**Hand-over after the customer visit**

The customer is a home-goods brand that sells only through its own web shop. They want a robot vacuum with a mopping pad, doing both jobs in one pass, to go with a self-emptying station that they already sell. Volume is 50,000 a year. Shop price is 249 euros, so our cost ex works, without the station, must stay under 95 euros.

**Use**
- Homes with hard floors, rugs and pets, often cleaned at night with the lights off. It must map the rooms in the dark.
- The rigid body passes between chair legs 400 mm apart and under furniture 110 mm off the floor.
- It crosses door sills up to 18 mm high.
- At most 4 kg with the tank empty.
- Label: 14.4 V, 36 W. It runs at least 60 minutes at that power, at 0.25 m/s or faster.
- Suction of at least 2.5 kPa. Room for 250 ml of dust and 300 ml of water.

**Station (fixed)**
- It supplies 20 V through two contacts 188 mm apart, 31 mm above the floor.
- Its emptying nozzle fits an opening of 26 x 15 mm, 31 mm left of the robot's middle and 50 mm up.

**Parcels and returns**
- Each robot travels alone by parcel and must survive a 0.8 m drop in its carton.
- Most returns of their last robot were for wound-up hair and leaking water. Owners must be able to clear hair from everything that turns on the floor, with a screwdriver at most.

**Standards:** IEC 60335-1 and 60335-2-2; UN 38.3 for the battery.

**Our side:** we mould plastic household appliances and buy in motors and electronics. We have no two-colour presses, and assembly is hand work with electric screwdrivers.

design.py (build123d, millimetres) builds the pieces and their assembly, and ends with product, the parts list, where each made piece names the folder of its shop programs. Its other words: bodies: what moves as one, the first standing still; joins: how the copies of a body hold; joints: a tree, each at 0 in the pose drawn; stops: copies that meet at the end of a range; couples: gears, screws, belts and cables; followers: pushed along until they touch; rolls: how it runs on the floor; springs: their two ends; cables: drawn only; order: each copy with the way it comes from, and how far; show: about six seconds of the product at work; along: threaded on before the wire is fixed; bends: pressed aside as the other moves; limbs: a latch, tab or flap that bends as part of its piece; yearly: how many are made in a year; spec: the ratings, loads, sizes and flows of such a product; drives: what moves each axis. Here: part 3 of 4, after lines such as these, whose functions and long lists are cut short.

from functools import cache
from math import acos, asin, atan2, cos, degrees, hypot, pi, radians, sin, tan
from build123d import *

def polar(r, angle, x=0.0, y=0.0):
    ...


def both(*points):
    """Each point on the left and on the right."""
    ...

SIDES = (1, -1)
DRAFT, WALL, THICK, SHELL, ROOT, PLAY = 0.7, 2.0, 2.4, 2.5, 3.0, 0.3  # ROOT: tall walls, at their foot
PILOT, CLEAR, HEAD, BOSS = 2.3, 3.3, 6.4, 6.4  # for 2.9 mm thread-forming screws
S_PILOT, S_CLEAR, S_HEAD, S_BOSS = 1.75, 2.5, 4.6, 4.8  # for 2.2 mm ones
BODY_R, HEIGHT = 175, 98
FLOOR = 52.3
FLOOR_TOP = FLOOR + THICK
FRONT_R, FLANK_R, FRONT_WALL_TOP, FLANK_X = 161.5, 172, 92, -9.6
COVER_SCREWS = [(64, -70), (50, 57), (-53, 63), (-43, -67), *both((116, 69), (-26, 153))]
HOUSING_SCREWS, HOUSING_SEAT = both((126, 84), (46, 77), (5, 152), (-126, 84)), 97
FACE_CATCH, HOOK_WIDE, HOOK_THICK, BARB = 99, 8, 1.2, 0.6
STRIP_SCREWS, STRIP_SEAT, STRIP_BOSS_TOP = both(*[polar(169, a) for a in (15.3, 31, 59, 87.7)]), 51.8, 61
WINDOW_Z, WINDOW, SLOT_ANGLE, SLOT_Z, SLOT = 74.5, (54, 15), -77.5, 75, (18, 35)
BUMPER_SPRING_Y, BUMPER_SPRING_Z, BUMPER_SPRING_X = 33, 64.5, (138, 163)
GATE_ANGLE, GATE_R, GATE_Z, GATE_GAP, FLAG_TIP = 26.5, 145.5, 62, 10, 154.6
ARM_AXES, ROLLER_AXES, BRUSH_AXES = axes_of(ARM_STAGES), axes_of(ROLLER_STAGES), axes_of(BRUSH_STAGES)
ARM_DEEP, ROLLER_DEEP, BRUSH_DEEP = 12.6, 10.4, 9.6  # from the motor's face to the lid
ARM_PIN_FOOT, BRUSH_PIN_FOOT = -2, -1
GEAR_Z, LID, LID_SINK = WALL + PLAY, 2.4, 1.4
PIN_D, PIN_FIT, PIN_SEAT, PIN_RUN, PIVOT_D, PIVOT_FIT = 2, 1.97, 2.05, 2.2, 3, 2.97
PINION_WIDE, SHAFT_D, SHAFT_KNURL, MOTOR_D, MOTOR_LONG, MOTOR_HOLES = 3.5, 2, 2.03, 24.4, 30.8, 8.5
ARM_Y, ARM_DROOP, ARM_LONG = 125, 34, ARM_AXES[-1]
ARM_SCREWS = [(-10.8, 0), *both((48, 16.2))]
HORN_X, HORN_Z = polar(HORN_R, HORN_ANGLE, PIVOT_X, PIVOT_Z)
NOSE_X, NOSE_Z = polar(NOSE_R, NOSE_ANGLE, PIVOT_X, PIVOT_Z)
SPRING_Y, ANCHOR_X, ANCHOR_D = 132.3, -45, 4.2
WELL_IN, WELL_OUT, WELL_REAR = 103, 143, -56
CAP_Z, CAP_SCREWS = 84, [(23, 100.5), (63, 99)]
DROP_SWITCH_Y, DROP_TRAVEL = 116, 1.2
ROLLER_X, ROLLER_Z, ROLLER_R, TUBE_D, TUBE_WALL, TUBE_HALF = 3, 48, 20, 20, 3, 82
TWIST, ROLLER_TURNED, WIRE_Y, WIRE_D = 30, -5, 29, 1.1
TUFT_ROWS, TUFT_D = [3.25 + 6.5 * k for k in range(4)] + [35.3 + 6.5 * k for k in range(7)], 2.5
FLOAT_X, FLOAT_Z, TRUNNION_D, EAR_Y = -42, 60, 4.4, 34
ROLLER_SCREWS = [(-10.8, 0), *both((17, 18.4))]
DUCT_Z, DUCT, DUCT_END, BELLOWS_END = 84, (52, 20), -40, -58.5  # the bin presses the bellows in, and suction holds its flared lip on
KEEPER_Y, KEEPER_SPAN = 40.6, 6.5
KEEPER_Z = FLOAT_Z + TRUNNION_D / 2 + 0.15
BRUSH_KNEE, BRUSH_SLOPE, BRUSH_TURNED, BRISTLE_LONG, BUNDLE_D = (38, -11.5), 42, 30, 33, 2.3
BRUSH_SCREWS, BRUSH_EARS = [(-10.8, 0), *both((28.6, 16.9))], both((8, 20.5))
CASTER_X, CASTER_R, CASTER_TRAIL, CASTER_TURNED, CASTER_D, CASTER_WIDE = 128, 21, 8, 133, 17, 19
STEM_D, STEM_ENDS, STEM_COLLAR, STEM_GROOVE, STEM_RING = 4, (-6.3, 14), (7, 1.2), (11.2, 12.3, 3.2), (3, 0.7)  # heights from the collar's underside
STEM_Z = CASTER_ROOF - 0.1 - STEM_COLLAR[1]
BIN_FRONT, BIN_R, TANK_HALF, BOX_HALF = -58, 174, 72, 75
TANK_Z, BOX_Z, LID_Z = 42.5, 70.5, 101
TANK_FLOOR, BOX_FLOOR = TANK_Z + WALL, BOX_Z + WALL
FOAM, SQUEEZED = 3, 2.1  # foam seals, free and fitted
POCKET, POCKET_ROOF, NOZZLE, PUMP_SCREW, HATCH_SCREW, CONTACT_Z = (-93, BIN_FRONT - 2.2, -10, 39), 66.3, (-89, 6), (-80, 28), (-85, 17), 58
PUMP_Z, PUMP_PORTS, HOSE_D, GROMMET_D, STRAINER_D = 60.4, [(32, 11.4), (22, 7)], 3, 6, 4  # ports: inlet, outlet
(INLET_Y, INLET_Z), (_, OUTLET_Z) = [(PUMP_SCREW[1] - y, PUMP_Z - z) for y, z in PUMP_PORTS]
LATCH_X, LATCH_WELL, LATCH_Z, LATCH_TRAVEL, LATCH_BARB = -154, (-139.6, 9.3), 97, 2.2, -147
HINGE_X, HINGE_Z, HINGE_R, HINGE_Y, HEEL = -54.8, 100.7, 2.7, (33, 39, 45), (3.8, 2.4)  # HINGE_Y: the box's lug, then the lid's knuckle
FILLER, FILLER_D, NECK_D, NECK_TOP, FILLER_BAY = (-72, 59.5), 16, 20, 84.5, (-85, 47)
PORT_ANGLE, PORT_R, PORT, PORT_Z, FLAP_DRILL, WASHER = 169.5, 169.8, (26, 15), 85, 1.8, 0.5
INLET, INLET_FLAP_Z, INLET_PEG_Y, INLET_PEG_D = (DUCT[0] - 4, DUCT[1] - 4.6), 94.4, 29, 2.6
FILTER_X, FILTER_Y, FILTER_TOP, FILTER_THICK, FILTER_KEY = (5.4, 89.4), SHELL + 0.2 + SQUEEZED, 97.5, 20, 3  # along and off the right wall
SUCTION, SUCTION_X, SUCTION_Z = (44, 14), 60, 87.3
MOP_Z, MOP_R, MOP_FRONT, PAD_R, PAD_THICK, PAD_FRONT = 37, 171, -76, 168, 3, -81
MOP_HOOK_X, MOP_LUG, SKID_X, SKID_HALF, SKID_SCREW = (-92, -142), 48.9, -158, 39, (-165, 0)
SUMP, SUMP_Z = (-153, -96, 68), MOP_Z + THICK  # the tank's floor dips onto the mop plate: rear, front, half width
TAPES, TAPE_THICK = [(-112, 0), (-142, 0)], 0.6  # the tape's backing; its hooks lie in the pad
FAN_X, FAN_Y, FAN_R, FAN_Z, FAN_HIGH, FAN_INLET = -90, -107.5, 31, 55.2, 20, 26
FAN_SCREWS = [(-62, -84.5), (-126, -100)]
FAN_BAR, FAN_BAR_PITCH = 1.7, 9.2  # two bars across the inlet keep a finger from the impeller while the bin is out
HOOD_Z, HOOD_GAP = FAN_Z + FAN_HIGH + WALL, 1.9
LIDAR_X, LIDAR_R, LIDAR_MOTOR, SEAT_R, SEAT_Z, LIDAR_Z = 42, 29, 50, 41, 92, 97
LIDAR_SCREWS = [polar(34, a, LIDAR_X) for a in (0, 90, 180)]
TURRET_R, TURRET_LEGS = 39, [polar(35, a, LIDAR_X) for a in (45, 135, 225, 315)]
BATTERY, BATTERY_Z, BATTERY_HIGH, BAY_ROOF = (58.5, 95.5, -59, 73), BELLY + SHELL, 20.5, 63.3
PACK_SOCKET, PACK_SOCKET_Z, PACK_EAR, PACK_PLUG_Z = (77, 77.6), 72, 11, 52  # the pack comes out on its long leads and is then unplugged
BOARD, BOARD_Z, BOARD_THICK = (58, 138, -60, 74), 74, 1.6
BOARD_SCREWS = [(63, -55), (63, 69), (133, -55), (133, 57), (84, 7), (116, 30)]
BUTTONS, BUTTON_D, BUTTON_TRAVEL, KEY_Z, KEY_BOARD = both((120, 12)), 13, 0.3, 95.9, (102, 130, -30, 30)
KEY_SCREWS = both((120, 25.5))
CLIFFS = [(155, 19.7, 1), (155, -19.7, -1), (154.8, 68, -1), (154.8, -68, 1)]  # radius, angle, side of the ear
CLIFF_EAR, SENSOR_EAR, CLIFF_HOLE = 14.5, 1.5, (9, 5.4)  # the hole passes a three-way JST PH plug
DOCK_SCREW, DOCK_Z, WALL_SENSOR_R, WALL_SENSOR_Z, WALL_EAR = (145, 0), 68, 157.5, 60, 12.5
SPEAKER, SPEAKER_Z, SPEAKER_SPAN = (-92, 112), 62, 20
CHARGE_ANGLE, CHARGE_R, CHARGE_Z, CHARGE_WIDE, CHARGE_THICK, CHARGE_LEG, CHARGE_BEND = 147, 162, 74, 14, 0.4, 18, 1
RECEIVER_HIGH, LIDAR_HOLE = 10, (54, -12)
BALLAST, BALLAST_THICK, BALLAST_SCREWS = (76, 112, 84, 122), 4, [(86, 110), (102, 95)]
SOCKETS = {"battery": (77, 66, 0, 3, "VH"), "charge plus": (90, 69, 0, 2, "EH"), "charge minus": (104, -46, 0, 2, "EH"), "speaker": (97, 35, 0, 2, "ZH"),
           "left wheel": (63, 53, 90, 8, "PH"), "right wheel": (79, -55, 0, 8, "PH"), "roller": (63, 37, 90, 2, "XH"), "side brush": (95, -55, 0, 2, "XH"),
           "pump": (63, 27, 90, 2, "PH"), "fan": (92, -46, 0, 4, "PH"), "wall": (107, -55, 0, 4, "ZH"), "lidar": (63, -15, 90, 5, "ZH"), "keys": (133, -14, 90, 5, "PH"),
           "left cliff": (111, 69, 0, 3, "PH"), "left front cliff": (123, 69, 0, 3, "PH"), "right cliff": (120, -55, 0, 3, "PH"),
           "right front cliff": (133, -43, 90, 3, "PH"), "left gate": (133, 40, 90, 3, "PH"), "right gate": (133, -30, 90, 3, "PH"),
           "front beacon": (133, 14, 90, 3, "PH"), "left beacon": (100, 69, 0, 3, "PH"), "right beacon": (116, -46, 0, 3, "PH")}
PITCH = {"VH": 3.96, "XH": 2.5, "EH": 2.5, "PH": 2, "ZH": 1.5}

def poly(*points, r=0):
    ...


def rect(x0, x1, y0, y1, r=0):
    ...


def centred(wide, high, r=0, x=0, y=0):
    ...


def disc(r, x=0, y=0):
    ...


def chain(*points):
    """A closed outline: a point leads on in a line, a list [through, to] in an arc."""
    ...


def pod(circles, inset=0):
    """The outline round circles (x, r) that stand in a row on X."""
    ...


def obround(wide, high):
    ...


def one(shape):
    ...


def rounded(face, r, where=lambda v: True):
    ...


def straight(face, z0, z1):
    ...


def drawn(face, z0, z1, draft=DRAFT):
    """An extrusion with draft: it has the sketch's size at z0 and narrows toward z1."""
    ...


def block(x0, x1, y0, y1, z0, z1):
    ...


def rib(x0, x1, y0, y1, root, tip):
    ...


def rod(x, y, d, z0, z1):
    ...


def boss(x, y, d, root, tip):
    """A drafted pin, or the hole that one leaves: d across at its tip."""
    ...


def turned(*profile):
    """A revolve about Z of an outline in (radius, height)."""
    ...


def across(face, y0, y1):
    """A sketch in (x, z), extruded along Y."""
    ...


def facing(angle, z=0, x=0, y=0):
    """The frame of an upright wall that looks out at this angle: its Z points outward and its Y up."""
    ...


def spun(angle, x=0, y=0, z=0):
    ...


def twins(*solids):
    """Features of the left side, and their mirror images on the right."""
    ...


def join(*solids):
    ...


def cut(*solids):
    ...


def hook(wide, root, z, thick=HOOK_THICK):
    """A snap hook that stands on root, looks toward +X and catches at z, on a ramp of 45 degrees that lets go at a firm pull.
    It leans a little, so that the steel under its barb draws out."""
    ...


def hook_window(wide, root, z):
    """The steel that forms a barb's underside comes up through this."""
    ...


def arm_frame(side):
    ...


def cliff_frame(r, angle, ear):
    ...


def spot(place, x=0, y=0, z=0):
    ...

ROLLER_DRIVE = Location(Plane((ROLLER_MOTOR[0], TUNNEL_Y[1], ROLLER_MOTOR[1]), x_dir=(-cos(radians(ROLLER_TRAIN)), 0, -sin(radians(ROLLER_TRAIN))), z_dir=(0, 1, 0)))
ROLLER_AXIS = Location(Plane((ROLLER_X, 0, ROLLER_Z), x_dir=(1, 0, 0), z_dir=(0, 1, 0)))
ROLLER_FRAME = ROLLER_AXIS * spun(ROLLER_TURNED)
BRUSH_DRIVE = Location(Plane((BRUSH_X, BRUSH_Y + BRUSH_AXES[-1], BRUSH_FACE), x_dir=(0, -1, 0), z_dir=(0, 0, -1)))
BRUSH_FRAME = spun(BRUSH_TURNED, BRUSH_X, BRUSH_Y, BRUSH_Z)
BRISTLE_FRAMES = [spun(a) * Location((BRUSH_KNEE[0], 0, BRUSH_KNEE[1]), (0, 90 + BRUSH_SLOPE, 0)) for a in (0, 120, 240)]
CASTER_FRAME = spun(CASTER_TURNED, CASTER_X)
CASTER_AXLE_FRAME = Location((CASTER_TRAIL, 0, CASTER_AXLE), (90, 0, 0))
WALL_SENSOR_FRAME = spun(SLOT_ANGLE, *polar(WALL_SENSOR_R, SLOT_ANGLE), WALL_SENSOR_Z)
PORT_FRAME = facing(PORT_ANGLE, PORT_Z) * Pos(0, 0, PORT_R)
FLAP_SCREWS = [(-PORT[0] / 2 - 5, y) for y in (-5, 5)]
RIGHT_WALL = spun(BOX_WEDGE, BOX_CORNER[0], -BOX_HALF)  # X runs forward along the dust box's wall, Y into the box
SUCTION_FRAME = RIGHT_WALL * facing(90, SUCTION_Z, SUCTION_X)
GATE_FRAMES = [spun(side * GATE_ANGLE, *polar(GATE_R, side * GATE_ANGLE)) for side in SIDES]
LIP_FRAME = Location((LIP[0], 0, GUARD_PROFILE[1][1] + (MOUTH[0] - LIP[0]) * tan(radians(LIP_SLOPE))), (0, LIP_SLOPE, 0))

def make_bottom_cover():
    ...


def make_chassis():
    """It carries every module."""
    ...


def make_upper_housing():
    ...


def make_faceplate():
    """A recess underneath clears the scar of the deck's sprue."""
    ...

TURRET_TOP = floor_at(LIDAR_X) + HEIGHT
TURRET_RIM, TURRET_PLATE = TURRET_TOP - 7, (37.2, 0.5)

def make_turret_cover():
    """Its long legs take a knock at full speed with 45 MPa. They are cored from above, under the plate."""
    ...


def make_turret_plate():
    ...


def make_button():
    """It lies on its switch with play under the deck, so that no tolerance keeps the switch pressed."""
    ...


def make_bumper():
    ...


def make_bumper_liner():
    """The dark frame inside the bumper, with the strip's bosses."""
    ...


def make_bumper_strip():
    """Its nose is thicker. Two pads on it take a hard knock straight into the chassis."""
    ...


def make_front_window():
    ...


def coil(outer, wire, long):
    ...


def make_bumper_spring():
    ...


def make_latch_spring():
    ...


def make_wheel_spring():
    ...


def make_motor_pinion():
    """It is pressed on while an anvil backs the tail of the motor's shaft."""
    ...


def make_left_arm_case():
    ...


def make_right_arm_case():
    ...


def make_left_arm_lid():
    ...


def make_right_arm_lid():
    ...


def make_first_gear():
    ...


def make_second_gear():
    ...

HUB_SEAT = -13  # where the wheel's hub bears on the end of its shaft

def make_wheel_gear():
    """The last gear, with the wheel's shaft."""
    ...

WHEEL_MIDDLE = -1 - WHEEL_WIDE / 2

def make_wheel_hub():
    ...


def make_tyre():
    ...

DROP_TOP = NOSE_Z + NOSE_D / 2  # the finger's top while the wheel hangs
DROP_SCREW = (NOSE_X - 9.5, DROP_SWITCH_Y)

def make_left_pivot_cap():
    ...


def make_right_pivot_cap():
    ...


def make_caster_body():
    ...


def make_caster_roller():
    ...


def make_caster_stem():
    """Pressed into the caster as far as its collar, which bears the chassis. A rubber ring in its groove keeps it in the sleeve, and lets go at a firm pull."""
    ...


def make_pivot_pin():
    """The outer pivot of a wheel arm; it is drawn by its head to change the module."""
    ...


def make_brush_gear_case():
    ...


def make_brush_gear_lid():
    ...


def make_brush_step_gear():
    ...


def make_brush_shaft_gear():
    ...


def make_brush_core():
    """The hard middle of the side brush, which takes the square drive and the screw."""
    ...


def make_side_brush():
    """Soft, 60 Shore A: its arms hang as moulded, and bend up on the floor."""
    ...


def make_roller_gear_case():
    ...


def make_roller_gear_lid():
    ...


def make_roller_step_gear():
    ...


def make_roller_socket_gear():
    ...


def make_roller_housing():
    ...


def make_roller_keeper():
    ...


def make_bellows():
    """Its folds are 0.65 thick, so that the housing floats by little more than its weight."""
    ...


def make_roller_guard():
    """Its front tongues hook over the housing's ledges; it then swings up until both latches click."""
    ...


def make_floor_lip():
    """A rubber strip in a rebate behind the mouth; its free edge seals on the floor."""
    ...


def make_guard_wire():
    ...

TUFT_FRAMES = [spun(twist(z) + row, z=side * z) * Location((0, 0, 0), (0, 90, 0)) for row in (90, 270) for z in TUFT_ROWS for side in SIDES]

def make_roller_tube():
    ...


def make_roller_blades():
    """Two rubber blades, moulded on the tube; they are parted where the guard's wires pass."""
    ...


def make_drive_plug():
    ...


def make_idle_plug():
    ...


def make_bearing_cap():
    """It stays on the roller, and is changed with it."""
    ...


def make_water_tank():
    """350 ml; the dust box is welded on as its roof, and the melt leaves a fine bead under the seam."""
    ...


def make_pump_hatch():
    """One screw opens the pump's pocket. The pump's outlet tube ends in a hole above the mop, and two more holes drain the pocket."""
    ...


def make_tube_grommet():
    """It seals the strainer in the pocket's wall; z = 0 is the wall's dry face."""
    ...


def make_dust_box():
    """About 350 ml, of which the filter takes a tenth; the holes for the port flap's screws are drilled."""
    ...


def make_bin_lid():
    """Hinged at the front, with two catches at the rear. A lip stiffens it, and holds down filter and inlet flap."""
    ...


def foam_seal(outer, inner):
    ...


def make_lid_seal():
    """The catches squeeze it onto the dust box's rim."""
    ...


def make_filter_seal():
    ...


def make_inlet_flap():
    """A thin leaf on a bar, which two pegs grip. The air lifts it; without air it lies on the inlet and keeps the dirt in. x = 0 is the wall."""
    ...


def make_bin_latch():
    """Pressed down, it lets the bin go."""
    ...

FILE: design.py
def make_fill_plug():
    """A cup with a tab that stands 13 mm above it; the tank's vent is too fine to spill."""
    r = FILLER_D / 2
    with BuildPart() as plug:
        join(turned((0, -4), (r - 1.9, -4), (r - 1.8, 1.9), (r + 1.4, 1.9), (r + 1.4, 0), (r + 0.3, 0), (r + 0.25, -5), (r - 0.5, -6), (0, -6)),
             rib(-1.2, 1.2, -4.8, 4.8, -4.5, 15), across(disc(1.5, 0, 13.5), -4.4, 4.4))
        cut(rod(3.8, 0, 0.8, -7, 0))
    return plug.part


FLAP_THICK = 1.5


def make_port_flap():
    """A rubber leaf: the robot's fan sucks it shut and the station's sucks it open."""
    with BuildPart() as flap:
        with BuildSketch():
            add(rect(FLAP_SCREWS[0][0] - 4.6, PORT[0] / 2 + 3, -PORT[1] / 2 - 3, PORT[1] / 2 + 3, 2))
            with Locations(*FLAP_SCREWS):
                Circle(1.5, mode=Mode.SUBTRACT)
        extrude(amount=FLAP_THICK)
    return flap.part


def mop_outline(inset):
    face = one(disc(MOP_R - inset) & rect(-200, MOP_FRONT - inset, -200, 200))
    return one(rounded(face, 13 - inset, lambda v: abs(v.Y) > 100) - rect(-200, SKID_X + 0.7 + inset, -SKID_HALF - 1 - inset, SKID_HALF + 1 + inset, 8 + inset))


MOP_HOOKS, MOP_CATCH = [spun(-90, x, TANK_HALF + 1.5) for x in MOP_HOOK_X], MOP_LUG + 0.1


def mop_windows():
    return twins(*[place * hook_window(HOOK_WIDE, MOP_Z - 1, MOP_CATCH) for place in MOP_HOOKS])


def make_mop_plate():
    top = MOP_Z + THICK
    with BuildPart() as plate:
        join(drawn(mop_outline(0), MOP_Z, 47.5))
        cut(drawn(mop_outline(2.3), 48, top), across(poly((-200, TANK_Z), (-112, TANK_Z), (-96, 48), (-200, 50)), -180, 180), rib(-120, -60, -130, 130, 50, TANK_Z))
        # The lip ahead of the pad; a gutter that spreads the water, ribs and hooks
        gutter = one(rect(NOZZLE[0] - 4.5, NOZZLE[0] + 4.5, -66, 66) - rect(NOZZLE[0] - 3, NOZZLE[0] + 3, -64.5, 64.5))
        join(rib(PAD_FRONT + 0.5, MOP_FRONT - 2, -128, 128, MOP_Z, MOP_Z - 2.9), drawn(gutter, top, TANK_Z),
             *twins(*[rib(x - 0.7, x + 0.7, SUMP[2] + 1, half, top, TANK_Z) for x, half in ((-110, 118), (-130, 98))]))
        cut(*mop_windows(), *[rod(NOZZLE[0], y, 1.5, MOP_Z - 1, top + 1) for y in (-60, -20, 20, 60)])
        join(*twins(*[place * hook(HOOK_WIDE, MOP_Z, MOP_CATCH, 1.35) for place in MOP_HOOKS]))
    return plate.part


def pad_outline():
    half = [(PAD_FRONT, 125), [(PAD_FRONT - 0.9, 127.1), (PAD_FRONT - 3, 128)], [(-90, 130.5), (-92.5, 136)], [(-94.2, 138), polar(PAD_R, 125.3)],
            [polar(PAD_R, 145), polar(PAD_R, 165.5)],
            [(SKID_X - 0.6, SKID_HALF - 0.4), (SKID_X + 1, SKID_HALF - 6)]]
    flip = lambda p: (p[0], -p[1])
    ends = [p[1] if isinstance(p, list) else p for p in half]
    back = [[flip(half[k][0]), flip(ends[k - 1])] for k in range(len(half) - 1, 0, -1)]
    return chain(*half, flip(ends[-1]), *back)


def make_mop_pad():
    with BuildPart() as pad:
        extrude(pad_outline(), PAD_THICK, dir=(0, 0, 1))
    return pad.part


def make_rear_skid():
    low = MOP_Z - 1
    outline = lambda inset: rounded(one(disc(BODY_R - inset) & rect(-200, SKID_X - inset, -SKID_HALF + inset, SKID_HALF - inset)), 7.5 - inset,
        lambda v: v.X > SKID_X - inset - 0.1)
    with BuildPart() as skid:
        join(drawn(outline(0), TANK_Z, low, 8))
        cut(drawn(outline(1.9), TANK_Z + 0.01, low + THICK + 0.2, 8), rod(0, 0, 2 * BODY_R - 11, low - 1, low + 0.8))  # its rear edge stands proud as a runner
        join(boss(*SKID_SCREW, S_HEAD + 3, low + WALL, TANK_Z))
        cut(boss(*SKID_SCREW, S_HEAD, low - 1, TANK_Z - WALL), rod(*SKID_SCREW, S_CLEAR, low, TANK_Z + 1))
    return skid.part


# ======== Air way, contacts, boards and ballast
def hood_plan(half):
    """From beyond the fan's inlet to the dust box."""
    x = spot(SUCTION_FRAME)[0]
    return rounded(rect(x - half, x + half, -60, FAN_Y + 7.4 - half), half - 5.5, lambda v: v.Y < FAN_Y)


def beyond_mouth():
    return RIGHT_WALL * block(0, 120, -HOOD_GAP, 40, HOOD_Z, 103)


def hood_bore():
    x, y, _ = spot(SUCTION_FRAME)
    return straight(hood_plan(22.5), HOOD_Z, 100) & facing(90, SUCTION_Z, x, y) * drawn(centred(SUCTION[0] + 0.6, SUCTION[1] + 2), 2, FAN_Y - 20 - y)


def fan_inlet():
    """The three slots between the bars."""
    bars = [drawn(centred(FAN_BAR, FAN_INLET + 2, 0, FAN_X + side * FAN_BAR_PITCH / 2, FAN_Y), HOOD_Z + 5, HOOD_Z - 2) for side in SIDES]
    return (rod(FAN_X, FAN_Y, FAN_INLET, HOOD_Z - 1, HOOD_Z + 4) - bars).solids()


def make_fan_duct():
    top = SUCTION_Z + SUCTION[1] / 2 + 3.2
    with BuildPart() as duct:
        join(drawn(hood_plan(24.6), HOOD_Z, top), RIGHT_WALL * rib(SUCTION_X - 27, SUCTION_X + 27, -HOOD_GAP - 2.2, 5, HOOD_Z, top + 0.6))
        join(*[straight(Pos(a, b) * spun(0 if a < FAN_X else 180) * pod([(0, 4), (13 if a < FAN_X else 7, 4.4)]), HOOD_Z, HOOD_Z + WALL) for a, b in FAN_SCREWS],
             *[rod(a, b, 7, HOOD_Z - WALL, HOOD_Z + 1) for a, b in FAN_SCREWS])
        cut(beyond_mouth(), hood_bore(), *fan_inlet(), *[rod(a, b, CLEAR, HOOD_Z - 3, HOOD_Z + 4) for a, b in FAN_SCREWS])
    return duct.part


def make_fan_ring():
    return foam_seal(disc(FAN_INLET / 2 + 4), disc(FAN_INLET / 2))


def make_duct_gasket():
    return foam_seal(centred(SUCTION[0] + 8, SUCTION[1] + 6.2, 3), centred(*SUCTION, 2))


CHARGE_FOOT = (-6, FLANK_R - CHARGE_R + 0.1)  # from the screw: the inner end, and the inside of the leg


def make_charging_contact():
    (start, leg), t, r = CHARGE_FOOT, CHARGE_THICK, CHARGE_BEND
    centre = (leg - r, -r)
    section = chain((start, 0), (leg - r, 0), [polar(r, 45, *centre), (leg, -r)], (leg, -CHARGE_LEG), (leg + t, -CHARGE_LEG), (leg + t, -r),
                    [polar(r + t, 45, *centre), (leg - r, t)], (start, t))
    with BuildPart() as contact:
        extrude(Plane.XZ * section, CHARGE_WIDE / 2, both=True)
        Hole(CLEAR / 2)
    return contact.part


def ballast_outline():
    x0, x1, y0, y1 = BALLAST
    return poly((x0, y0), (x1, y0), (x1, y1 - 14), (x1 - 14, y1), (x0, y1), r=4)


def make_ballast_plate():
    """It keeps the caster down when the robot speeds up with a full tank."""
    with BuildPart() as plate:
        extrude(ballast_outline(), BALLAST_THICK, dir=(0, 0, 1))
        cut(*[rod(x, y, 4, -1, 5) for x, y in BALLAST_SCREWS])
    return plate.part


def bare_board(outline, holes, d):
    with BuildPart() as board:
        extrude(rect(*outline, 3), BOARD_THICK, dir=(0, 0, 1))
        cut(*[rod(x, y, d, -1, 3) for x, y in holes])
    return board.part


def make_main_board():
    return bare_board(BOARD, BOARD_SCREWS, 3.2)


def make_key_board():
    return bare_board(KEY_BOARD, KEY_SCREWS, 2.7)


# ======== Bought parts, to their catalogue sizes
def cross(d, top):
    return [spun(a) * across(poly((-0.55 * d, top + 0.1), (-0.15 * d, top - 0.5 * d), (0.15 * d, top - 0.5 * d), (0.55 * d, top + 0.1)), -0.12 * d, 0.12 * d)
            for a in (0, 90)]


def tapping_screw(d, long):
    with BuildPart() as screw:
        join(turned((0, -long), (0.1 * d, -long), (d / 2, -long + 0.8 * d), (d / 2, 0), (0.95 * d, 0), (0.95 * d, 0.48 * d), (0.62 * d, 0.83 * d), (0, 0.83 * d)))
        cut(*cross(d, 0.83 * d))
    return screw.part


def make_motor_screw():
    with BuildPart() as screw:
        join(turned((0, -5), (1.15, -5), (1.5, -4.64), (1.5, 0), (2.8, 0), (2.8, 1.08), (1.6, 2.4), (0, 2.4)))
        cut(*cross(3, 2.4))
    return screw.part


def dowel(d, long):
    with BuildPart() as pin:
        Cylinder(d / 2, long, align=(Align.CENTER, Align.CENTER, Align.MIN))
        chamfer(pin.edges().filter_by(GeomType.CIRCLE), d / 10)
    return pin.part


def ring(outer, inner, high):
    return coil(outer, (outer - inner) / 2, high)


def motor_can(d, long, encoder=False):
    """A brushed motor: its face is at z = 0, with two M3 holes."""
    with BuildPart() as can:
        join(rod(0, 0, d, -long, 0))
        fillet(can.edges().filter_by(GeomType.CIRCLE), 0.8)
        join(rod(0, 0, 6.4, 0, 1.5), rod(0, 0, 7, -long - 1, -long), *[block(-1, 1, s * 8.8, s * 9.3, -long - 3.5, -long) for s in SIDES])
        if encoder:  # Hall board and its socket
            join(rod(0, 0, 22, -long - 2.6, -long - 1), block(-10.5, -7.2, -4, 4, -long - 6.5, -long - 2))
        cut(rod(0, 0, SHAFT_D + 0.1, -long - 8, 2), rod(0, 0, d - 6.4, -long + 4, -6), *[rod(0, s * MOTOR_HOLES, 3, -3.5, 1) for s in SIDES])
    return can.part


def motor_rotor(d, long, shaft, encoder=False):
    with BuildPart() as rotor:
        join(rod(0, 0, SHAFT_D, -long - (6 if encoder else 0.5), shaft), rod(0, 0, SHAFT_KNURL, 2, shaft),
             rod(0, 0, d - 7.2, -long + 4.2, -6.2))
        if encoder:  # magnet disc
            join(rod(0, 0, 12, -long - 6, -long - 3.4))
    return rotor.part


def make_fan_housing():
    with BuildPart() as fan:
        join(rod(0, 0, 2 * FAN_R, 0, FAN_HIGH), block(9, 30, -40, 0, 0, FAN_HIGH))
        join(*[straight(spun(degrees(atan2(y - FAN_Y, x - FAN_X))) * pod([(FAN_R - 4, 6), (hypot(x - FAN_X, y - FAN_Y), 4)]), FAN_HIGH - WALL, FAN_HIGH)
               for x, y in FAN_SCREWS])
        cut(rod(0, 0, 2 * FAN_R - 3, 1.5, FAN_HIGH - WALL), block(10.5, 28.5, -41, -5, 1.5, FAN_HIGH - WALL), rod(0, 0, FAN_INLET, 10, 30),
            *[rod(x - FAN_X, y - FAN_Y, CLEAR, 0, 30) for x, y in FAN_SCREWS])
        join(rod(0, 0, 30, 1, 7.8))
        cut(rod(0, 0, 3.1, 2, 9))
    return fan.part


def make_fan_impeller():
    blade = chain((11, 0), [(18, 4), (24, 11)], (23.3, 11.5), [(17.5, 4.7), (10.7, 0.8)])
    with BuildPart() as impeller:
        join(turned((0, 2.2), (1.5, 2.2), (1.5, 8), (27, 8), (27, 9.2), (7, 9.2), (3, 13), (0, 14)))
        join(*[spun(a) * straight(blade, 9, FAN_HIGH - 3) for a in range(0, 360, 40)])
    return impeller.part


def make_lidar_base():
    """With its motor, pulley and belt; z = 0 is the underside of its ears."""
    with BuildPart() as base:
        join(rod(0, 0, 2 * LIDAR_R, -3, 3), rod(0, 0, 46, 3, 9.5), straight(spun(-90) * pod([(0, 22), (LIDAR_MOTOR, 14)]), 0, WALL),
             rod(0, -LIDAR_MOTOR, MOTOR_D, -17, 0), rod(0, -LIDAR_MOTOR, 10, 1, 7.5),
             *[straight(spun(degrees(atan2(y, x - LIDAR_X))) * pod([(25, 5), (hypot(x - LIDAR_X, y), 3.4)]), 0, SENSOR_EAR) for x, y in LIDAR_SCREWS])
        belt = [(0, 24), (LIDAR_MOTOR, 6)]
        join(spun(-90) * straight(one(pod(belt) - pod(belt, 1.3)), 4.8, 6.2))
        cut(rod(0, 0, 20.2, 0, 12), *[rod(x - LIDAR_X, y, S_CLEAR, -4, 5) for x, y in LIDAR_SCREWS])
    return base.part


def make_lidar_head():
    with BuildPart() as head:
        join(rod(0, 0, 2 * LIDAR_R, 10, 28))
        fillet(head.edges().sort_by(Axis.Z)[-1], 2)
        join(rod(0, 0, 20, 0.2, 10))
        cut(*[facing(0, 19, 0, y) * rod(0, 0, d, 22, 35) for y, d in ((-11, 7), (10, 10))])  # laser and receiver
    return head.part


def make_battery():
    x0, x1, y0, y1 = BATTERY
    with BuildPart() as pack:
        extrude(Plane.XZ * centred(x1 - x0, BATTERY_HIGH, 9, y=BATTERY_HIGH / 2), (y1 - y0) / 2, both=True)
    return pack.part


def sensor(body, ear, screw, hollows=()):
    """A small unit with one ear; the ear's underside is at z = 0."""
    with BuildPart() as unit:
        join(*body, straight(ear, 0, SENSOR_EAR))
        cut(rod(*screw, S_CLEAR, -1, 3), *hollows)
    return unit.part


def make_battery_socket():
    return sensor([block(-7.2, 7.2, -3, 3, -14, SENSOR_EAR)], rect(6, PACK_EAR + 3, -3, 3, 1), (PACK_EAR, 0), [block(-6.2, 6.2, -2, 2, -15, -7)])


def make_battery_plug():
    with BuildPart() as housing:
        join(block(-6.2, 6.2, -2.02, 2.02, -18, -7), block(-7, 7, -2.4, 2.4, PACK_PLUG_Z - PACK_SOCKET_Z, -17))
    return housing.part


def make_cliff_sensor():
    return sensor([straight(centred(20, 8, 1), 0, 5)], rect(5, CLIFF_EAR + 3, -3, 3, 2), (CLIFF_EAR, 0), [block(s * 0.7, s * 8.5, -2.8, 2.8, 4.4, 7) for s in SIDES])


def make_wall_sensor():
    lens = facing(0, 11) * straight(obround(11, 17), 3.7, 6)
    return sensor([facing(0, 12.5) * straight(rounded(centred(17, 25), 8, lambda v: v.Y > 0), -4.5, 4.5)], rect(-3, 3, -WALL_EAR - 3, -4, 2), (0, -WALL_EAR), [lens])


def make_dock_receiver():
    return sensor([straight(rect(5, 12, -16, 16, 1), 0, 13)], rect(-3, 7, -4, 4, 2), (0, 0), [facing(0, 6.5, 0, y) * rod(0, 0, 6, 10, 13) for y in (-10, 0, 10)])

def make_rear_receiver():
    """It lies on a charging contact, under the same screw, and looks out through the skirt."""
    with BuildPart() as receiver:
        join(straight(rect(4.5, 10.5, -7, 7, 1), 0, RECEIVER_HIGH), straight(rect(-3.5, 6, -4, 4, 2), 0, SENSOR_EAR))
        cut(rod(0, 0, CLEAR, -1, 3), facing(0, RECEIVER_HIGH / 2) * rod(0, 0, 6, 8.5, 12))
    return receiver.part


def make_light_gate():
    half = GATE_GAP / 2
    return sensor([block(4.5, 10.5, -half - 3.5, half + 3.5, -1, 8.5)], rect(-3, 6, -3, 3, 1), (0, 0), [block(4, 11, -half, half, SENSOR_EAR, 9)])


def make_pogo_socket():
    """Its two spring pins are pressed in by half of their 2 mm stroke."""
    pins = [facing(180, 3.5, 0, 3 * s) * rod(0, 0, 1.6, 8, 10) for s in SIDES]
    return sensor([block(-9, -3, -6, 6, 0, 7), *pins], rect(-4, 3, -3, 3, 1), (0, 0))


def make_tank_contacts():
    with BuildPart() as plate:
        join(block(-2.5, 0, -6.95, 6.95, 0, POCKET_ROOF - TANK_FLOOR), block(-4.1, -2.5, -8.3, 8.3, 0, POCKET_ROOF - TANK_FLOOR))
    return plate.part


def make_strainer():
    """A mesh in a sleeve, with a collar and a tail for a tube at each end; z = 0 is under the collar."""
    r = STRAINER_D / 2
    with BuildPart() as strainer:
        join(turned((0, -14), (1.2, -14), (1.2, -10), (r - 0.5, -10), (r, -9), (r, 0), (r + 1.2, 0), (r + 1.2, 1), (1.2, 1), (1.2, 5), (0, 5)))
    return strainer.part


def o_ring(bore, cord):
    with BuildPart() as seal:
        Torus((bore + cord) / 2, cord / 2)
    return seal.part


def make_pump():
    body = [facing(90, 3, 10) * rod(0, 0, 12, -6, 18), block(4, 16, 18, 34, -4, 14), *[facing(180, z, 0, y) * rod(0, 0, 2.4, -5, -1) for y, z in PUMP_PORTS]]
    return sensor(body, rect(-3, 8, -3, 3, 1), (0, 0))


def make_speaker():
    with BuildPart() as speaker:
        join(turned((0, -6.5), (8, -6.5), (8, -3), (16, 0), (16, 2.5), (14, 2.5), (5, 0), (0, 1)),
             *[straight(rect(s * 14.5, s * (SPEAKER_SPAN + 3), -3, 3, 1), 0, SENSOR_EAR) for s in SIDES])
        cut(*[rod(s * SPEAKER_SPAN, 0, S_CLEAR, -1, 3) for s in SIDES])
    return speaker.part


def make_drop_switch():
    """It hangs under the pivot cap; the plunger's axis is the origin's."""
    x = DROP_SCREW[0] - NOSE_X
    return sensor([block(-5, 7, -3, 3, 0, 6.5)], rect(x - 2.6, -4, -2.6, 2.6, 1), (x, 0), [rod(0, 0, 2.5, 1.5, 7), rod(0, 0, 4, 1.5, 5.5)])


def make_drop_plunger():
    tip = CAP_Z - DROP_TOP
    with BuildPart() as plunger:
        join(rod(0, 0, 2.4, 3.5, tip), rod(0, 0, 3.8, 3.3, 5.5 - DROP_TRAVEL))
    return plunger.part


def make_key_switch():
    with BuildPart() as switch:
        join(block(-3, 3, -3, 3, 0, 3.5))
        cut(rod(0, 0, 3.6, 2, 4))
    return switch.part


def make_key_plunger():
    with BuildPart() as plunger:
        join(rod(0, 0, 3.5, 2 + BUTTON_TRAVEL, 5))
    return plunger.part


def make_filter():
    """300 cm2 of paper in eleven pleats, which run along it to the suction window. Bars on its dirty face carry the pre-mesh; a notch keys it."""
    long, high, rim, paper, pleats = FILTER_X[1] - FILTER_X[0], FILTER_TOP - BOX_FLOOR, 1.8, 0.4, 11
    end, step = long - FILTER_KEY - 1.5, (high - 2 * rim + paper) / (2 * pleats + 1)
    folds = [(-1, FILTER_THICK - 1.4), (paper, FILTER_THICK + 1)]  # open to the clean face, open to the dirty one
    with BuildPart() as hepa:
        join(block(0, long, 0, FILTER_THICK, 0, high))
        cut(*[block(rim, end, *folds[k % 2], rim + k * step, rim + (k + 1) * step - paper) for k in range(2 * pleats + 1)],
            block(long - FILTER_KEY, long, FILTER_THICK - FILTER_KEY, FILTER_THICK, 0, high))
        join(*[block(x, x + 2, FILTER_THICK - 1, FILTER_THICK, 1, high - 1) for x in (4, 23, 42, 61)])
    return hepa.part


def make_tuft():
    with BuildPart() as tuft:
        join(turned((0, 7), (TUFT_D / 2 + 0.035, 7), (TUFT_D / 2 + 0.035, TUBE_D / 2 + 0.1), (2.3, 13), (3.2, ROLLER_R - 0.3), (0, ROLLER_R - 0.3)))
    return tuft.part


def make_side_bristles():
    with BuildPart() as bristles:
        join(rod(0, 0, BUNDLE_D, -7, 0.3), Solid.make_cone(BUNDLE_D / 2, 1.6, 5, Plane((0, 0, 0.2))))
        join(*[Location((0, 0, -6), (fan, dip, 0)) * Solid.make_cone(0.4, 0.62, BRISTLE_LONG - 4, Plane((0, 0, 10)))
               for fan, dip in ((-4.6, 0), (-2.3, -2.4), (0, 0), (2.3, 2.4), (4.6, 0))])
    return bristles.part


def make_hook_tape():
    with BuildPart() as tape:
        extrude(centred(16, 140, 3), TAPE_THICK, dir=(0, 0, 1))
    return tape.part


# ======== Places
def down(x, y, z):
    return Location((x, y, z))


def up(x, y, z):
    return Location((x, y, z), (180, 0, 0))


ARMS = [arm_frame(side) for side in SIDES]
GEARBOXES = [*ARMS, ROLLER_DRIVE, BRUSH_DRIVE]
HOME = Location()
PINION_Z = [GEAR_Z, GEAR_Z, ROLLER_DEEP - 0.3 - PINION_WIDE, GEAR_Z]
BRUSH_MOTOR = (32, 19.5)
PLUGS = [ROLLER_FRAME * Pos(0, 0, TUBE_HALF), ROLLER_FRAME * up(0, 0, -TUBE_HALF)]
IDLE_END = ROLLER_AXIS * up(0, 0, -TUBE_HALF - 5)
KEY_TOP = KEY_Z + BOARD_THICK
DROP_SWITCHES = [up(NOSE_X, side * DROP_SWITCH_Y, CAP_Z) for side in SIDES]
LIDAR = down(LIDAR_X, 0, LIDAR_Z)
FAN = down(FAN_X, FAN_Y, FAN_Z)
CONTACTS = [spun(side * CHARGE_ANGLE, *polar(CHARGE_R, side * CHARGE_ANGLE), CHARGE_Z) for side in SIDES]
RECEIVERS = [place * Pos(0, 0, CHARGE_THICK) for place in CONTACTS]
GATES = [place * Pos(0, 0, GATE_Z) for place in GATE_FRAMES]
POGO = down(-48, 0, CONTACT_Z + 2)
PUMP = up(*PUMP_SCREW, PUMP_Z)
GROMMET = facing(0, INLET_Z, POCKET[0] + 0.1, INLET_Y)
INLET_FLAP = down(BIN_FRONT - 2.65, 0, INLET_FLAP_Z)
PACK = down(*PACK_SOCKET, PACK_SOCKET_Z)
lid_screws = lambda frame, points, deep, side=1: [frame * Pos(x, side * y, deep + LID - LID_SINK) for x, y in points]

# Squares carry the torque of wheels and side brush; their screws only hold them on, and lock in the threads that they form
SCREWS = {
    "Case screw": {
        "cover": [up(x, y, FLOOR - WALL) for x, y in COVER_SCREWS],
        "housing": [down(x, y, HOUSING_SEAT + WALL) for x, y in HOUSING_SCREWS],
        "caps": [down(x, y, CAP_Z + THICK) for x, y in both(*CAP_SCREWS)],
        "board": [down(x, y, BOARD_Z + BOARD_THICK) for x, y in BOARD_SCREWS],
        "contacts": [place * Pos(0, 0, SENSOR_EAR) for place in RECEIVERS],
        "left wheel": [ARMS[0] * up(ARM_LONG, 0, HUB_SEAT - WALL)],
        "right wheel": [ARMS[1] * up(ARM_LONG, 0, HUB_SEAT - WALL)],
        "side brush": [BRUSH_FRAME * up(0, 0, WALL)],
        "latch": [down(LATCH_X, 0, LATCH_Z + WALL + WASHER)],
        "turret": [up(x, y, LIDAR_Z - WALL) for x, y in TURRET_LEGS]},
    "Fan screw": {"fan": [down(x, y, HOOD_Z + WALL) for x, y in FAN_SCREWS]},
    "Ballast screw": {"ballast": [down(x, y, FLOOR_TOP + 3 * BALLAST_THICK) for x, y in BALLAST_SCREWS]},
    "Small screw": {
        "strip": [up(x, y, STRIP_SEAT) for x, y in STRIP_SCREWS],
        "left lid": lid_screws(ARMS[0], ARM_SCREWS, ARM_DEEP),
        "right lid": lid_screws(ARMS[1], ARM_SCREWS, ARM_DEEP, -1),
        "roller lid": lid_screws(ROLLER_DRIVE, ROLLER_SCREWS[:1], ROLLER_DEEP),
        "brush lid": lid_screws(BRUSH_DRIVE, BRUSH_SCREWS, BRUSH_DEEP),
        "brush drive": [BRUSH_DRIVE * up(x, y, 0) for x, y in BRUSH_EARS],
        "keepers": [down(FLOAT_X + s * KEEPER_SPAN, side * KEEPER_Y, KEEPER_Z + WALL) for side in SIDES for s in SIDES],
        "cliffs": [cliff_frame(*c) * up(CLIFF_EAR, 0, -SENSOR_EAR) for c in CLIFFS],
        "sensors": [place * Pos(0, 0, SENSOR_EAR) for place in (*GATES, down(*DOCK_SCREW, DOCK_Z), WALL_SENSOR_FRAME * Pos(0, -WALL_EAR), POGO, PACK * Pos(PACK_EAR),
            *[down(SPEAKER[0] + s * SPEAKER_SPAN, SPEAKER[1], SPEAKER_Z) for s in SIDES])],
        "drop switches": [up(x, y, CAP_Z - SENSOR_EAR) for x, y in both(DROP_SCREW)],
        "lidar": [down(x, y, LIDAR_Z + SENSOR_EAR) for x, y in LIDAR_SCREWS],
        "keys": [up(x, y, KEY_Z) for x, y in KEY_SCREWS],
        "pump": [PUMP * Pos(0, 0, SENSOR_EAR)],
        "hatch": [up(*HATCH_SCREW, TANK_FLOOR + 0.2)],
        "flap": [PORT_FRAME * Pos(x, y, FLAP_THICK + WASHER) for x, y in FLAP_SCREWS],
        "skid": [up(*SKID_SCREW, TANK_Z - WALL)]},
    "Gearbox screw": {"roller drive": lid_screws(ROLLER_DRIVE, ROLLER_SCREWS[1:], ROLLER_DEEP)},
    "Motor screw": {name: [frame * Pos(0, s * MOTOR_HOLES, WALL) for s in SIDES]
                    for name, frame in zip(("left motor", "right motor", "roller motor", "brush motor"), GEARBOXES)}}


def screwed(kind, screw):
    return [place * screw for group in SCREWS[kind].values() for place in group]


def copies(places, piece):
    return [place * piece for place in places]


if __name__ == "__main__":
    assembly = Compound(children=[
        HOME * make_chassis(),  # Chassis-1
        HOME * make_bottom_cover(),  # Bottom cover-1
        HOME * make_upper_housing(),  # Upper housing-1
        HOME * make_faceplate(),  # Faceplate-1
        HOME * make_turret_cover(),  # Turret cover-1
        down(LIDAR_X, 0, TURRET_TOP - TURRET_PLATE[1]) * make_turret_plate(),  # Turret plate-1
        *copies([down(x, y, KEY_TOP + 5) for x, y in BUTTONS], make_button()),  # Button
        HOME * make_bumper(),  # Bumper-1
        HOME * make_bumper_liner(),  # Bumper liner-1
        HOME * make_bumper_strip(),  # Bumper strip-1
        facing(0, WINDOW_Z) * make_front_window(),  # Front window-1
        *copies([facing(0, BUMPER_SPRING_Z, x, y) for x, y in both((BUMPER_SPRING_X[0], BUMPER_SPRING_Y))], make_bumper_spring()),  # Bumper spring
        ARMS[0] * make_left_arm_case(),  # Left arm case-1
        ARMS[1] * make_right_arm_case(),  # Right arm case-1
        ARMS[0] * make_left_arm_lid(),  # Left arm lid-1
        ARMS[1] * make_right_arm_lid(),  # Right arm lid-1
        *copies(ARMS, motor_can(MOTOR_D, MOTOR_LONG, True)),  # Wheel motor
        *copies(ARMS, motor_rotor(MOTOR_D, MOTOR_LONG, 8, True)),  # Wheel motor rotor
        *copies([frame * Pos(0, 0, z) for frame, z in zip(GEARBOXES, PINION_Z)], make_motor_pinion()),  # Motor pinion
        *copies([arm * Pos(ARM_AXES[0]) for arm in ARMS], make_first_gear()),  # First gear
        *copies([arm * Pos(ARM_AXES[1]) for arm in ARMS], make_second_gear()),  # Second gear
        *copies([arm * Pos(ARM_LONG) for arm in ARMS], make_wheel_gear()),  # Wheel gear
        *copies([arm * Pos(ARM_LONG) for arm in ARMS], make_wheel_hub()),  # Wheel hub
        *copies([arm * Pos(ARM_LONG, 0, WHEEL_MIDDLE) * spun(-90 * side) for arm, side in zip(ARMS, SIDES)], make_tyre()),  # Tyre
        *copies([arm * Pos(x, 0, ARM_PIN_FOOT) for x in ARM_AXES[:2] for arm in ARMS], dowel(PIN_D, 16)),  # Long gear pin
        *copies([ROLLER_DRIVE * Pos(ROLLER_AXES[0]), BRUSH_DRIVE * Pos(BRUSH_AXES[0], 0, BRUSH_PIN_FOOT)], dowel(PIN_D, 12)),  # Short gear pin
        *copies([arm * Pos(0, 0, WELL_OUT + ROOT - 0.1 - ARM_Y) for arm in ARMS], make_pivot_pin()),  # Pivot pin
        HOME * make_left_pivot_cap(),  # Left pivot cap-1
        HOME * make_right_pivot_cap(),  # Right pivot cap-1
        *copies(DROP_SWITCHES, make_drop_switch()),  # Drop switch
        *copies(DROP_SWITCHES, make_drop_plunger()),  # Drop switch plunger
        *copies([facing(0, HORN_Z, x, y) for x, y in both((ANCHOR_X + ANCHOR_D / 2 - 0.1, SPRING_Y))], make_wheel_spring()),  # Wheel spring
        CASTER_FRAME * make_caster_body(),  # Caster body-1
        CASTER_FRAME * CASTER_AXLE_FRAME * make_caster_roller(),  # Caster roller-1
        CASTER_FRAME * CASTER_AXLE_FRAME * Pos(0, 0, -12) * dowel(PIN_D, 24),  # Caster axle-1
        down(CASTER_X, 0, STEM_Z) * make_caster_stem(),  # Caster stem-1
        down(CASTER_X, 0, STEM_Z + STEM_GROOVE[1] - STEM_RING[1] / 2) * o_ring(*STEM_RING),  # Caster ring-1
        BRUSH_DRIVE * make_brush_gear_case(),  # Brush gear case-1
        BRUSH_DRIVE * make_brush_gear_lid(),  # Brush gear lid-1
        BRUSH_DRIVE * motor_can(*BRUSH_MOTOR),  # Brush motor-1
        BRUSH_DRIVE * motor_rotor(*BRUSH_MOTOR, 7),  # Brush motor rotor-1
        BRUSH_DRIVE * Pos(BRUSH_AXES[0]) * make_brush_step_gear(),  # Brush step gear-1
        BRUSH_DRIVE * Pos(BRUSH_AXES[1]) * make_brush_shaft_gear(),  # Brush shaft gear-1
        BRUSH_FRAME * make_brush_core(),  # Brush core-1
        BRUSH_FRAME * make_side_brush(),  # Side brush-1
        *copies([BRUSH_FRAME * place for place in BRISTLE_FRAMES], make_side_bristles()),  # Side bristles
        HOME * make_roller_housing(),  # Roller housing-1
        ROLLER_DRIVE * make_roller_gear_case(),  # Roller gear case-1
        ROLLER_DRIVE * make_roller_gear_lid(),  # Roller gear lid-1
        ROLLER_DRIVE * motor_can(MOTOR_D, MOTOR_LONG),  # Roller motor-1
        ROLLER_DRIVE * motor_rotor(MOTOR_D, MOTOR_LONG, 10),  # Roller motor rotor-1
        ROLLER_DRIVE * Pos(ROLLER_AXES[0]) * make_roller_step_gear(),  # Roller step gear-1
        ROLLER_DRIVE * Pos(ROLLER_AXES[1]) * make_roller_socket_gear(),  # Roller socket gear-1
        ROLLER_FRAME * make_roller_tube(),  # Roller tube-1
        ROLLER_FRAME * make_roller_blades(),  # Roller blades-1
        *copies([ROLLER_FRAME * place for place in TUFT_FRAMES], make_tuft()),  # Tuft
        PLUGS[0] * make_drive_plug(),  # Drive plug-1
        PLUGS[1] * make_idle_plug(),  # Idle plug-1
        IDLE_END * Pos(0, 0, 3 - 12) * dowel(PIVOT_D, 12),  # Idle pin-1
        IDLE_END * ring(4.3, 3, 3),  # Bearing inner ring-1
        IDLE_END * ring(7, 4.4, 3),  # Bearing outer ring-1
        IDLE_END * make_bearing_cap(),  # Bearing cap-1
        HOME * make_roller_guard(),  # Roller guard-1
        *copies([down(0, side * WIRE_Y, 0) for side in SIDES], make_guard_wire()),  # Guard wire
        LIP_FRAME * make_floor_lip(),  # Floor lip-1
        *copies([down(x, y, KEEPER_Z) for x, y in both((FLOAT_X, KEEPER_Y))], make_roller_keeper()),  # Roller keeper
        facing(180, DUCT_Z, DUCT_END) * make_bellows(),  # Bellows-1
        HOME * make_water_tank(),  # Water tank-1
        HOME * make_dust_box(),  # Dust box-1
        HOME * make_bin_lid(),  # Bin lid-1
        down(0, 0, LID_Z - FOAM) * make_lid_seal(),  # Lid seal-1
        *copies([facing(90 * side, HINGE_Z, HINGE_X, side * HINGE_Y[0]) for side in SIDES], dowel(PIN_D, 12)),  # Lid pin
        INLET_FLAP * make_inlet_flap(),  # Inlet flap-1
        HOME * make_bin_latch(),  # Bin latch-1
        down(LATCH_X, 0, BOX_FLOOR) * make_latch_spring(),  # Latch spring-1
        down(LATCH_X, 0, LATCH_Z + WALL) * ring(7, 3.2, WASHER),  # Latch washer-1
        spun(-45, *FILLER, NECK_TOP) * make_fill_plug(),  # Fill plug-1
        PORT_FRAME * make_port_flap(),  # Port flap-1
        *copies([PORT_FRAME * Pos(x, y, FLAP_THICK) for x, y in FLAP_SCREWS], ring(6, 2.7, WASHER)),  # Flap washer
        RIGHT_WALL * down(FILTER_X[0], FILTER_Y, BOX_FLOOR) * make_filter(),  # Filter-1
        RIGHT_WALL * facing(-90, (BOX_FLOOR + FILTER_TOP) / 2, sum(FILTER_X) / 2, FILTER_Y) * make_filter_seal(),  # Filter seal-1
        GROMMET * make_tube_grommet(),  # Tube grommet-1
        GROMMET * Pos(0, 0, 1.4) * make_strainer(),  # Strainer-1
        HOME * make_pump_hatch(),  # Pump hatch-1
        PUMP * make_pump(),  # Pump-1
        down(BIN_FRONT, 0, TANK_FLOOR) * make_tank_contacts(),  # Tank contacts-1
        POGO * make_pogo_socket(),  # Tank socket-1
        HOME * make_mop_plate(),  # Mop plate-1
        *copies([down(x, y, MOP_Z - TAPE_THICK) for x, y in TAPES], make_hook_tape()),  # Hook tape
        down(0, 0, MOP_Z - TAPE_THICK - PAD_THICK) * make_mop_pad(),  # Mop pad-1
        HOME * make_rear_skid(),  # Rear skid-1
        FAN * make_fan_housing(),  # Fan-1
        FAN * make_fan_impeller(),  # Fan impeller-1
        HOME * make_fan_duct(),  # Fan duct-1
        down(FAN_X, FAN_Y, HOOD_Z - FOAM + 0.5) * make_fan_ring(),  # Fan ring-1
        SUCTION_FRAME * Pos(0, 0, -HOOD_GAP) * make_duct_gasket(),  # Duct gasket-1
        LIDAR * make_lidar_base(),  # Lidar-1
        LIDAR * make_lidar_head(),  # Lidar head-1
        down(sum(BATTERY[:2]) / 2, sum(BATTERY[2:]) / 2, BATTERY_Z) * make_battery(),  # Battery-1
        PACK * make_battery_socket(),  # Battery socket-1
        PACK * make_battery_plug(),  # Battery plug-1
        down(0, 0, BOARD_Z) * make_main_board(),  # Main board-1
        down(0, 0, KEY_Z) * make_key_board(),  # Key board-1
        *copies([down(x, y, KEY_TOP) for x, y in BUTTONS], make_key_switch()),  # Key switch
        *copies([down(x, y, KEY_TOP) for x, y in BUTTONS], make_key_plunger()),  # Key plunger
        *copies([cliff_frame(*c) * up(0, 0, 0) for c in CLIFFS], make_cliff_sensor()),  # Cliff sensor
        WALL_SENSOR_FRAME * make_wall_sensor(),  # Wall sensor-1
        down(*DOCK_SCREW, DOCK_Z) * make_dock_receiver(),  # Dock receiver-1
        *copies(RECEIVERS, make_rear_receiver()),  # Rear receiver
        *copies(GATES, make_light_gate()),  # Light gate
        down(*SPEAKER, SPEAKER_Z) * make_speaker(),  # Speaker-1
        *copies(CONTACTS, make_charging_contact()),  # Charging contact
        *copies([down(0, 0, FLOOR_TOP + k * BALLAST_THICK) for k in range(3)], make_ballast_plate()),  # Ballast plate
        *screwed("Case screw", tapping_screw(2.9, 9.5)),  # Case screw
        *screwed("Fan screw", tapping_screw(2.9, 13)),  # Fan screw
        *screwed("Ballast screw", tapping_screw(2.9, 19)),  # Ballast screw
        *screwed("Small screw", tapping_screw(2.2, 6.5)),  # Small screw
        *screwed("Gearbox screw", tapping_screw(2.2, 16)),  # Gearbox screw
        *screwed("Motor screw", make_motor_screw()),  # Motor screw
    ])


# ======== The product
def made(name, material, finish, **more):
    return {name: {"folder": name.lower().replace(" ", "_"), "material": material, "finish": finish, **more}}


def bought(what, finish, material, grams, **more):
    return {"bought": what, "finish": finish, "material": material, "grams": grams, **more}


def screws(*groups):
    """The names of the screws of these groups."""
    names = {}
    for kind, table in SCREWS.items():
        first = 1
        for group, places in table.items():
            names[group] = [f"{kind}-{first + k}" for k in range(len(places))]
            first += len(places)
    return [name for group in groups for name in names[group]]


def many(name, count):
    return [f"{name}-{k + 1}" for k in range(count)]


def way(place, x=0, y=0, z=1):
    return [round(b - a, 5) for a, b in zip(spot(place), spot(place, x, y, z))]


def put(names, come=None, travel=60):
    return {"put": [names] if isinstance(names, str) else names, **({"from": list(come), "travel": travel} if come else {})}


def hinge(name, on, moves, place, x=0, **more):
    return {"name": name, "type": "hinge", "on": on, "moves": moves, "at": list(spot(place, x)), "axis": way(place), **more}


def ratio(stages):
    return 1 if not stages else stages[0][2] / stages[0][1] * ratio(stages[1:])


def mesh(follows, drive, stage, pinion, wheel):
    return {"follows": follows, "drive": drive, "ratio": -stage[2] / stage[1], "between": [pinion, wheel]}


def cable(d, colour, *corners):
    """Corners are (x, y, z) on the frame, or (body, x, y, z); each is rounded to a little over three diameters."""
    bodies, at = [p[0] if len(p) == 4 else "frame" for p in corners], [Vector(*p[-3:]) for p in corners]
    legs = [(b - a).normalized() for a, b in zip(at, at[1:])]
    through = [(bodies[0], at[0], legs[0])]
    for body, corner, before, after in zip(bodies[1:], at[1:], legs, legs[1:]):
        back = 3.15 * d * tan(radians(before.get_angle(after)) / 2)
        through += [(body, corner - before * back, before), (body, corner + after * back, after)]
    through.append((bodies[-1], at[-1], legs[-1]))
    return {"d": d, "finish": colour, "through": [[body, [round(v, 2) for v in p], [round(v, 3) for v in w]] for body, p, w in through]}


def plug(name, z, pin=None):
    """The last two corners of a cable: over its socket, or one pin of it, and down in it."""
    x, y, turn, ways, series = SOCKETS[name]
    x, y = polar(0 if pin is None else (pin - (ways + 1) / 2) * PITCH[series], turn, x, y)
    return (x, y, z), (x, y, BOARD_Z + BOARD_THICK)


BLACK, WHITE, GREY, NATURAL, SMOKE = "black plastic", "white plastic", "#9a9a9a plastic", "#eeeade plastic", "#3c4044 plastic"
ABOVE, BELOW, AHEAD, BEHIND, LEFT, RIGHT = (0, 0, 1), (0, 0, -1), (1, 0, 0), (-1, 0, 0), (0, 1, 0), (0, -1, 0)
MOTOR_THREADS = [{"male": False, "d": 3, "pitch": 0.5, "from": [0, s * MOTOR_HOLES, 0], "to": [0, s * MOTOR_HOLES, -3.5]} for s in SIDES]
WHEEL_MOTOR = "brushed DC motor RS-370 12 V 5 W 5800 rpm with Hall encoder and knurled shaft"
ROLLER_MOTOR_NAME = "brushed DC motor RS-370 14.4 V 8 W 9500 rpm with knurled shaft"
BRUSH_MOTOR_NAME = "brushed DC motor RF-500 14.4 V 1.5 W 6500 rpm with knurled shaft"  # with the face holes of the other motors
FAN_NAME = "brushless fan motor with impeller and driver, 14.4 V 20 W 2.8 kPa"
LIDAR_NAME = "360 degree lidar 5 V 1.5 W with belt motor"
HANDS = [("left", "Left", 1), ("right", "Right", 2)]

PIECES = {}
for _row in [
    *[(n, "PC-ABS", BLACK) for n in ("Chassis", "Bottom cover", "Bumper liner", "Roller housing", "Roller guard")],
    *[(n, "PC-ABS", WHITE) for n in ("Upper housing", "Faceplate", "Turret cover", "Bumper", "Bumper strip")],
    *[(n, "PA6-GF30", BLACK) for n in ("Left arm case", "Right arm case", "Left arm lid", "Right arm lid", "Left pivot cap", "Right pivot cap")],
    *[(n, "ABS", BLACK) for n in ("Wheel hub", "Roller tube", "Drive plug", "Idle plug", "Bearing cap", "Brush core", "Fan duct", "Rear skid", "Pump hatch")],
    *[(n, "PC", SMOKE) for n in ("Water tank", "Dust box", "Bin lid")],
    *[(n, "acetal (POM)", NATURAL) for n in ("First gear", "Wheel gear", "Brush step gear", "Roller step gear")],
    *[(n, "PA6", NATURAL) for n in ("Second gear", "Brush shaft gear", "Roller socket gear")],
    *[(n, "acetal (POM)", BLACK) for n in ("Brush gear case", "Brush gear lid", "Roller gear case", "Roller gear lid", "Caster body", "Roller keeper")],
    ("Caster roller", "PA6", "#303030 plastic"), ("Bin latch", "acetal (POM)", GREY), ("Mop plate", "ABS", GREY),
    ("Turret plate", "PC", WHITE), ("Button", "PC", "#d8d8d8 plastic"), ("Front window", "PC", BLACK), ("Tyre", "TPE", "black rubber"), ("Side brush", "TPE", "#262626 rubber"),
    ("Roller blades", "TPE", "#4a4a4a rubber"),
    ("Bellows", "silicone", "black rubber"), ("Fill plug", "silicone", "grey rubber"), ("Tube grommet", "silicone", "grey rubber"),
    ("Port flap", "rubber EPDM", "black rubber"), ("Floor lip", "rubber EPDM", "black rubber"), ("Inlet flap", "silicone", "grey rubber"),
    *[(n, "foam", "black foam") for n in ("Fan ring", "Duct gasket", "Lid seal", "Filter seal")],
    *[(n, "cold-heading steel C10C", "zinc steel") for n in ("Caster stem", "Pivot pin")],
    ("Mop pad", "fabric", "#dcdcdc fabric"), ("Motor pinion", "brass C360", "brass"), ("Guard wire", "stainless steel 304", "stainless steel"),
    ("Charging contact", "phosphor bronze", "nickel"), ("Ballast plate", "steel DC01", "zinc steel"), ("Main board", "FR4", "green"), ("Key board", "FR4", "green"),
    ("Wheel spring", "spring steel", "steel"), ("Bumper spring", "spring steel", "steel"), ("Latch spring", "stainless steel 304", "stainless steel")]:
    PIECES |= made(*_row)
PIECES["Water tank"]["set"] = True  # its energy director melts down when the dust box is welded on
PIECES |= {
    "Wheel motor": bought(WHEEL_MOTOR, "zinc steel", "steel", 42, threads=MOTOR_THREADS), "Wheel motor rotor": bought(WHEEL_MOTOR, "steel", "steel", 18),
    "Roller motor": bought(ROLLER_MOTOR_NAME, "zinc steel", "steel", 38, threads=MOTOR_THREADS), "Roller motor rotor": bought(ROLLER_MOTOR_NAME, "steel", "steel", 17),
    "Brush motor": bought(BRUSH_MOTOR_NAME, "zinc steel", "steel", 32, threads=MOTOR_THREADS), "Brush motor rotor": bought(BRUSH_MOTOR_NAME, "steel", "steel", 13),
    "Fan": bought(FAN_NAME, WHITE, "PBT-GF30", 95), "Fan impeller": bought(FAN_NAME, BLACK, "PBT-GF30", 25),
    "Lidar": bought(LIDAR_NAME, BLACK, "ABS", 115), "Lidar head": bought(LIDAR_NAME, BLACK, "ABS", 55),
    "Battery": bought("lithium-ion pack 4S 18650 14.4 V 3200 mAh with protection board, thermistor and leads", "#1e78d2 plastic", "PVC", 210),
    "Battery socket": bought("three-pole panel connector 3.96 mm 7 A, keyed socket", NATURAL, "PA6", 2),
    "Battery plug": bought("three-pole connector 3.96 mm 7 A, keyed plug", NATURAL, "PA6", 1),
    "Pump": bought("diaphragm water pump 5 V 0.5 W", WHITE, "ABS", 16), "Speaker": bought("speaker 32 mm 8 ohm 1 W", BLACK, "ABS", 12),
    "Filter": bought("pleated HEPA filter 84 x 25 x 20 with nylon pre-mesh", WHITE, "paper", 11), "Strainer": bought("in-line water strainer 4 x 19", WHITE, "PP", 0.3),
    "Cliff sensor": bought("infrared cliff sensor 3.3 V", "#2a2a2e plastic", "PC", 2), "Wall sensor": bought("time-of-flight wall sensor 3.3 V", BLACK, "PC", 5),
    "Dock receiver": bought("infrared dock receiver 3.3 V", BLACK, "PC", 4), "Rear receiver": bought("infrared dock receiver 3.3 V, single eye", BLACK, "PC", 1.5),
    "Light gate": bought("slotted light gate 3.3 V, 10 mm gap", BLACK, "PC", 1),
    "Drop switch": bought("plunger microswitch 30 V 0.1 A", BLACK, "PBT-GF30", 1),
    "Drop switch plunger": bought("plunger microswitch 30 V 0.1 A", "red plastic", "acetal (POM)", 0.1),
    "Key switch": bought("tactile switch 6 x 6 x 5, 12 V 50 mA", BLACK, "PBT-GF30", 0.3),
    "Key plunger": bought("tactile switch 6 x 6 x 5, 12 V 50 mA", BLACK, "PBT-GF30", 0.05),
    "Tank socket": bought("two-pole spring-pin connector 1 A", BLACK, "PBT-GF30", 1.5), "Tank contacts": bought("two-pole contact plate 1 A", BLACK, "PBT-GF30", 2),
    "Tuft": bought("nylon bristle tuft 2.5 x 13 with wire anchor", "#141414 plastic", "PA6", 0.06),
    "Side bristles": bought("nylon bristle bundle 2.3 x 41", "#b4b4b4 plastic", "PA6", 0.2),
    "Hook tape": bought("hook-and-loop tape 16 mm, hook side self-adhesive", WHITE, "fabric", 1),

    "Bearing inner ring": {"bought": "BEARING 683"}, "Bearing outer ring": {"bought": "BEARING 683"}, "Latch washer": {"bought": "ISO7089 M3"},
    "Flap washer": {"bought": "ISO7089 M2.5"}, "Caster ring": {"bought": "ORING 3x0.7"},
    "Long gear pin": {"bought": "ISO2338 2x16"}, "Short gear pin": {"bought": "ISO2338 2x12"},
    "Lid pin": bought("stainless steel pin 2 x 12, knurled over half its length", "stainless steel", "stainless steel", 0.3),
    "Caster axle": bought("hardened steel pin 2 x 24, knurled at one end", "steel", "steel", 0.6),
    "Idle pin": bought("steel pin 3 m6 x 12, knurled over half its length", "steel", "steel", 0.65),
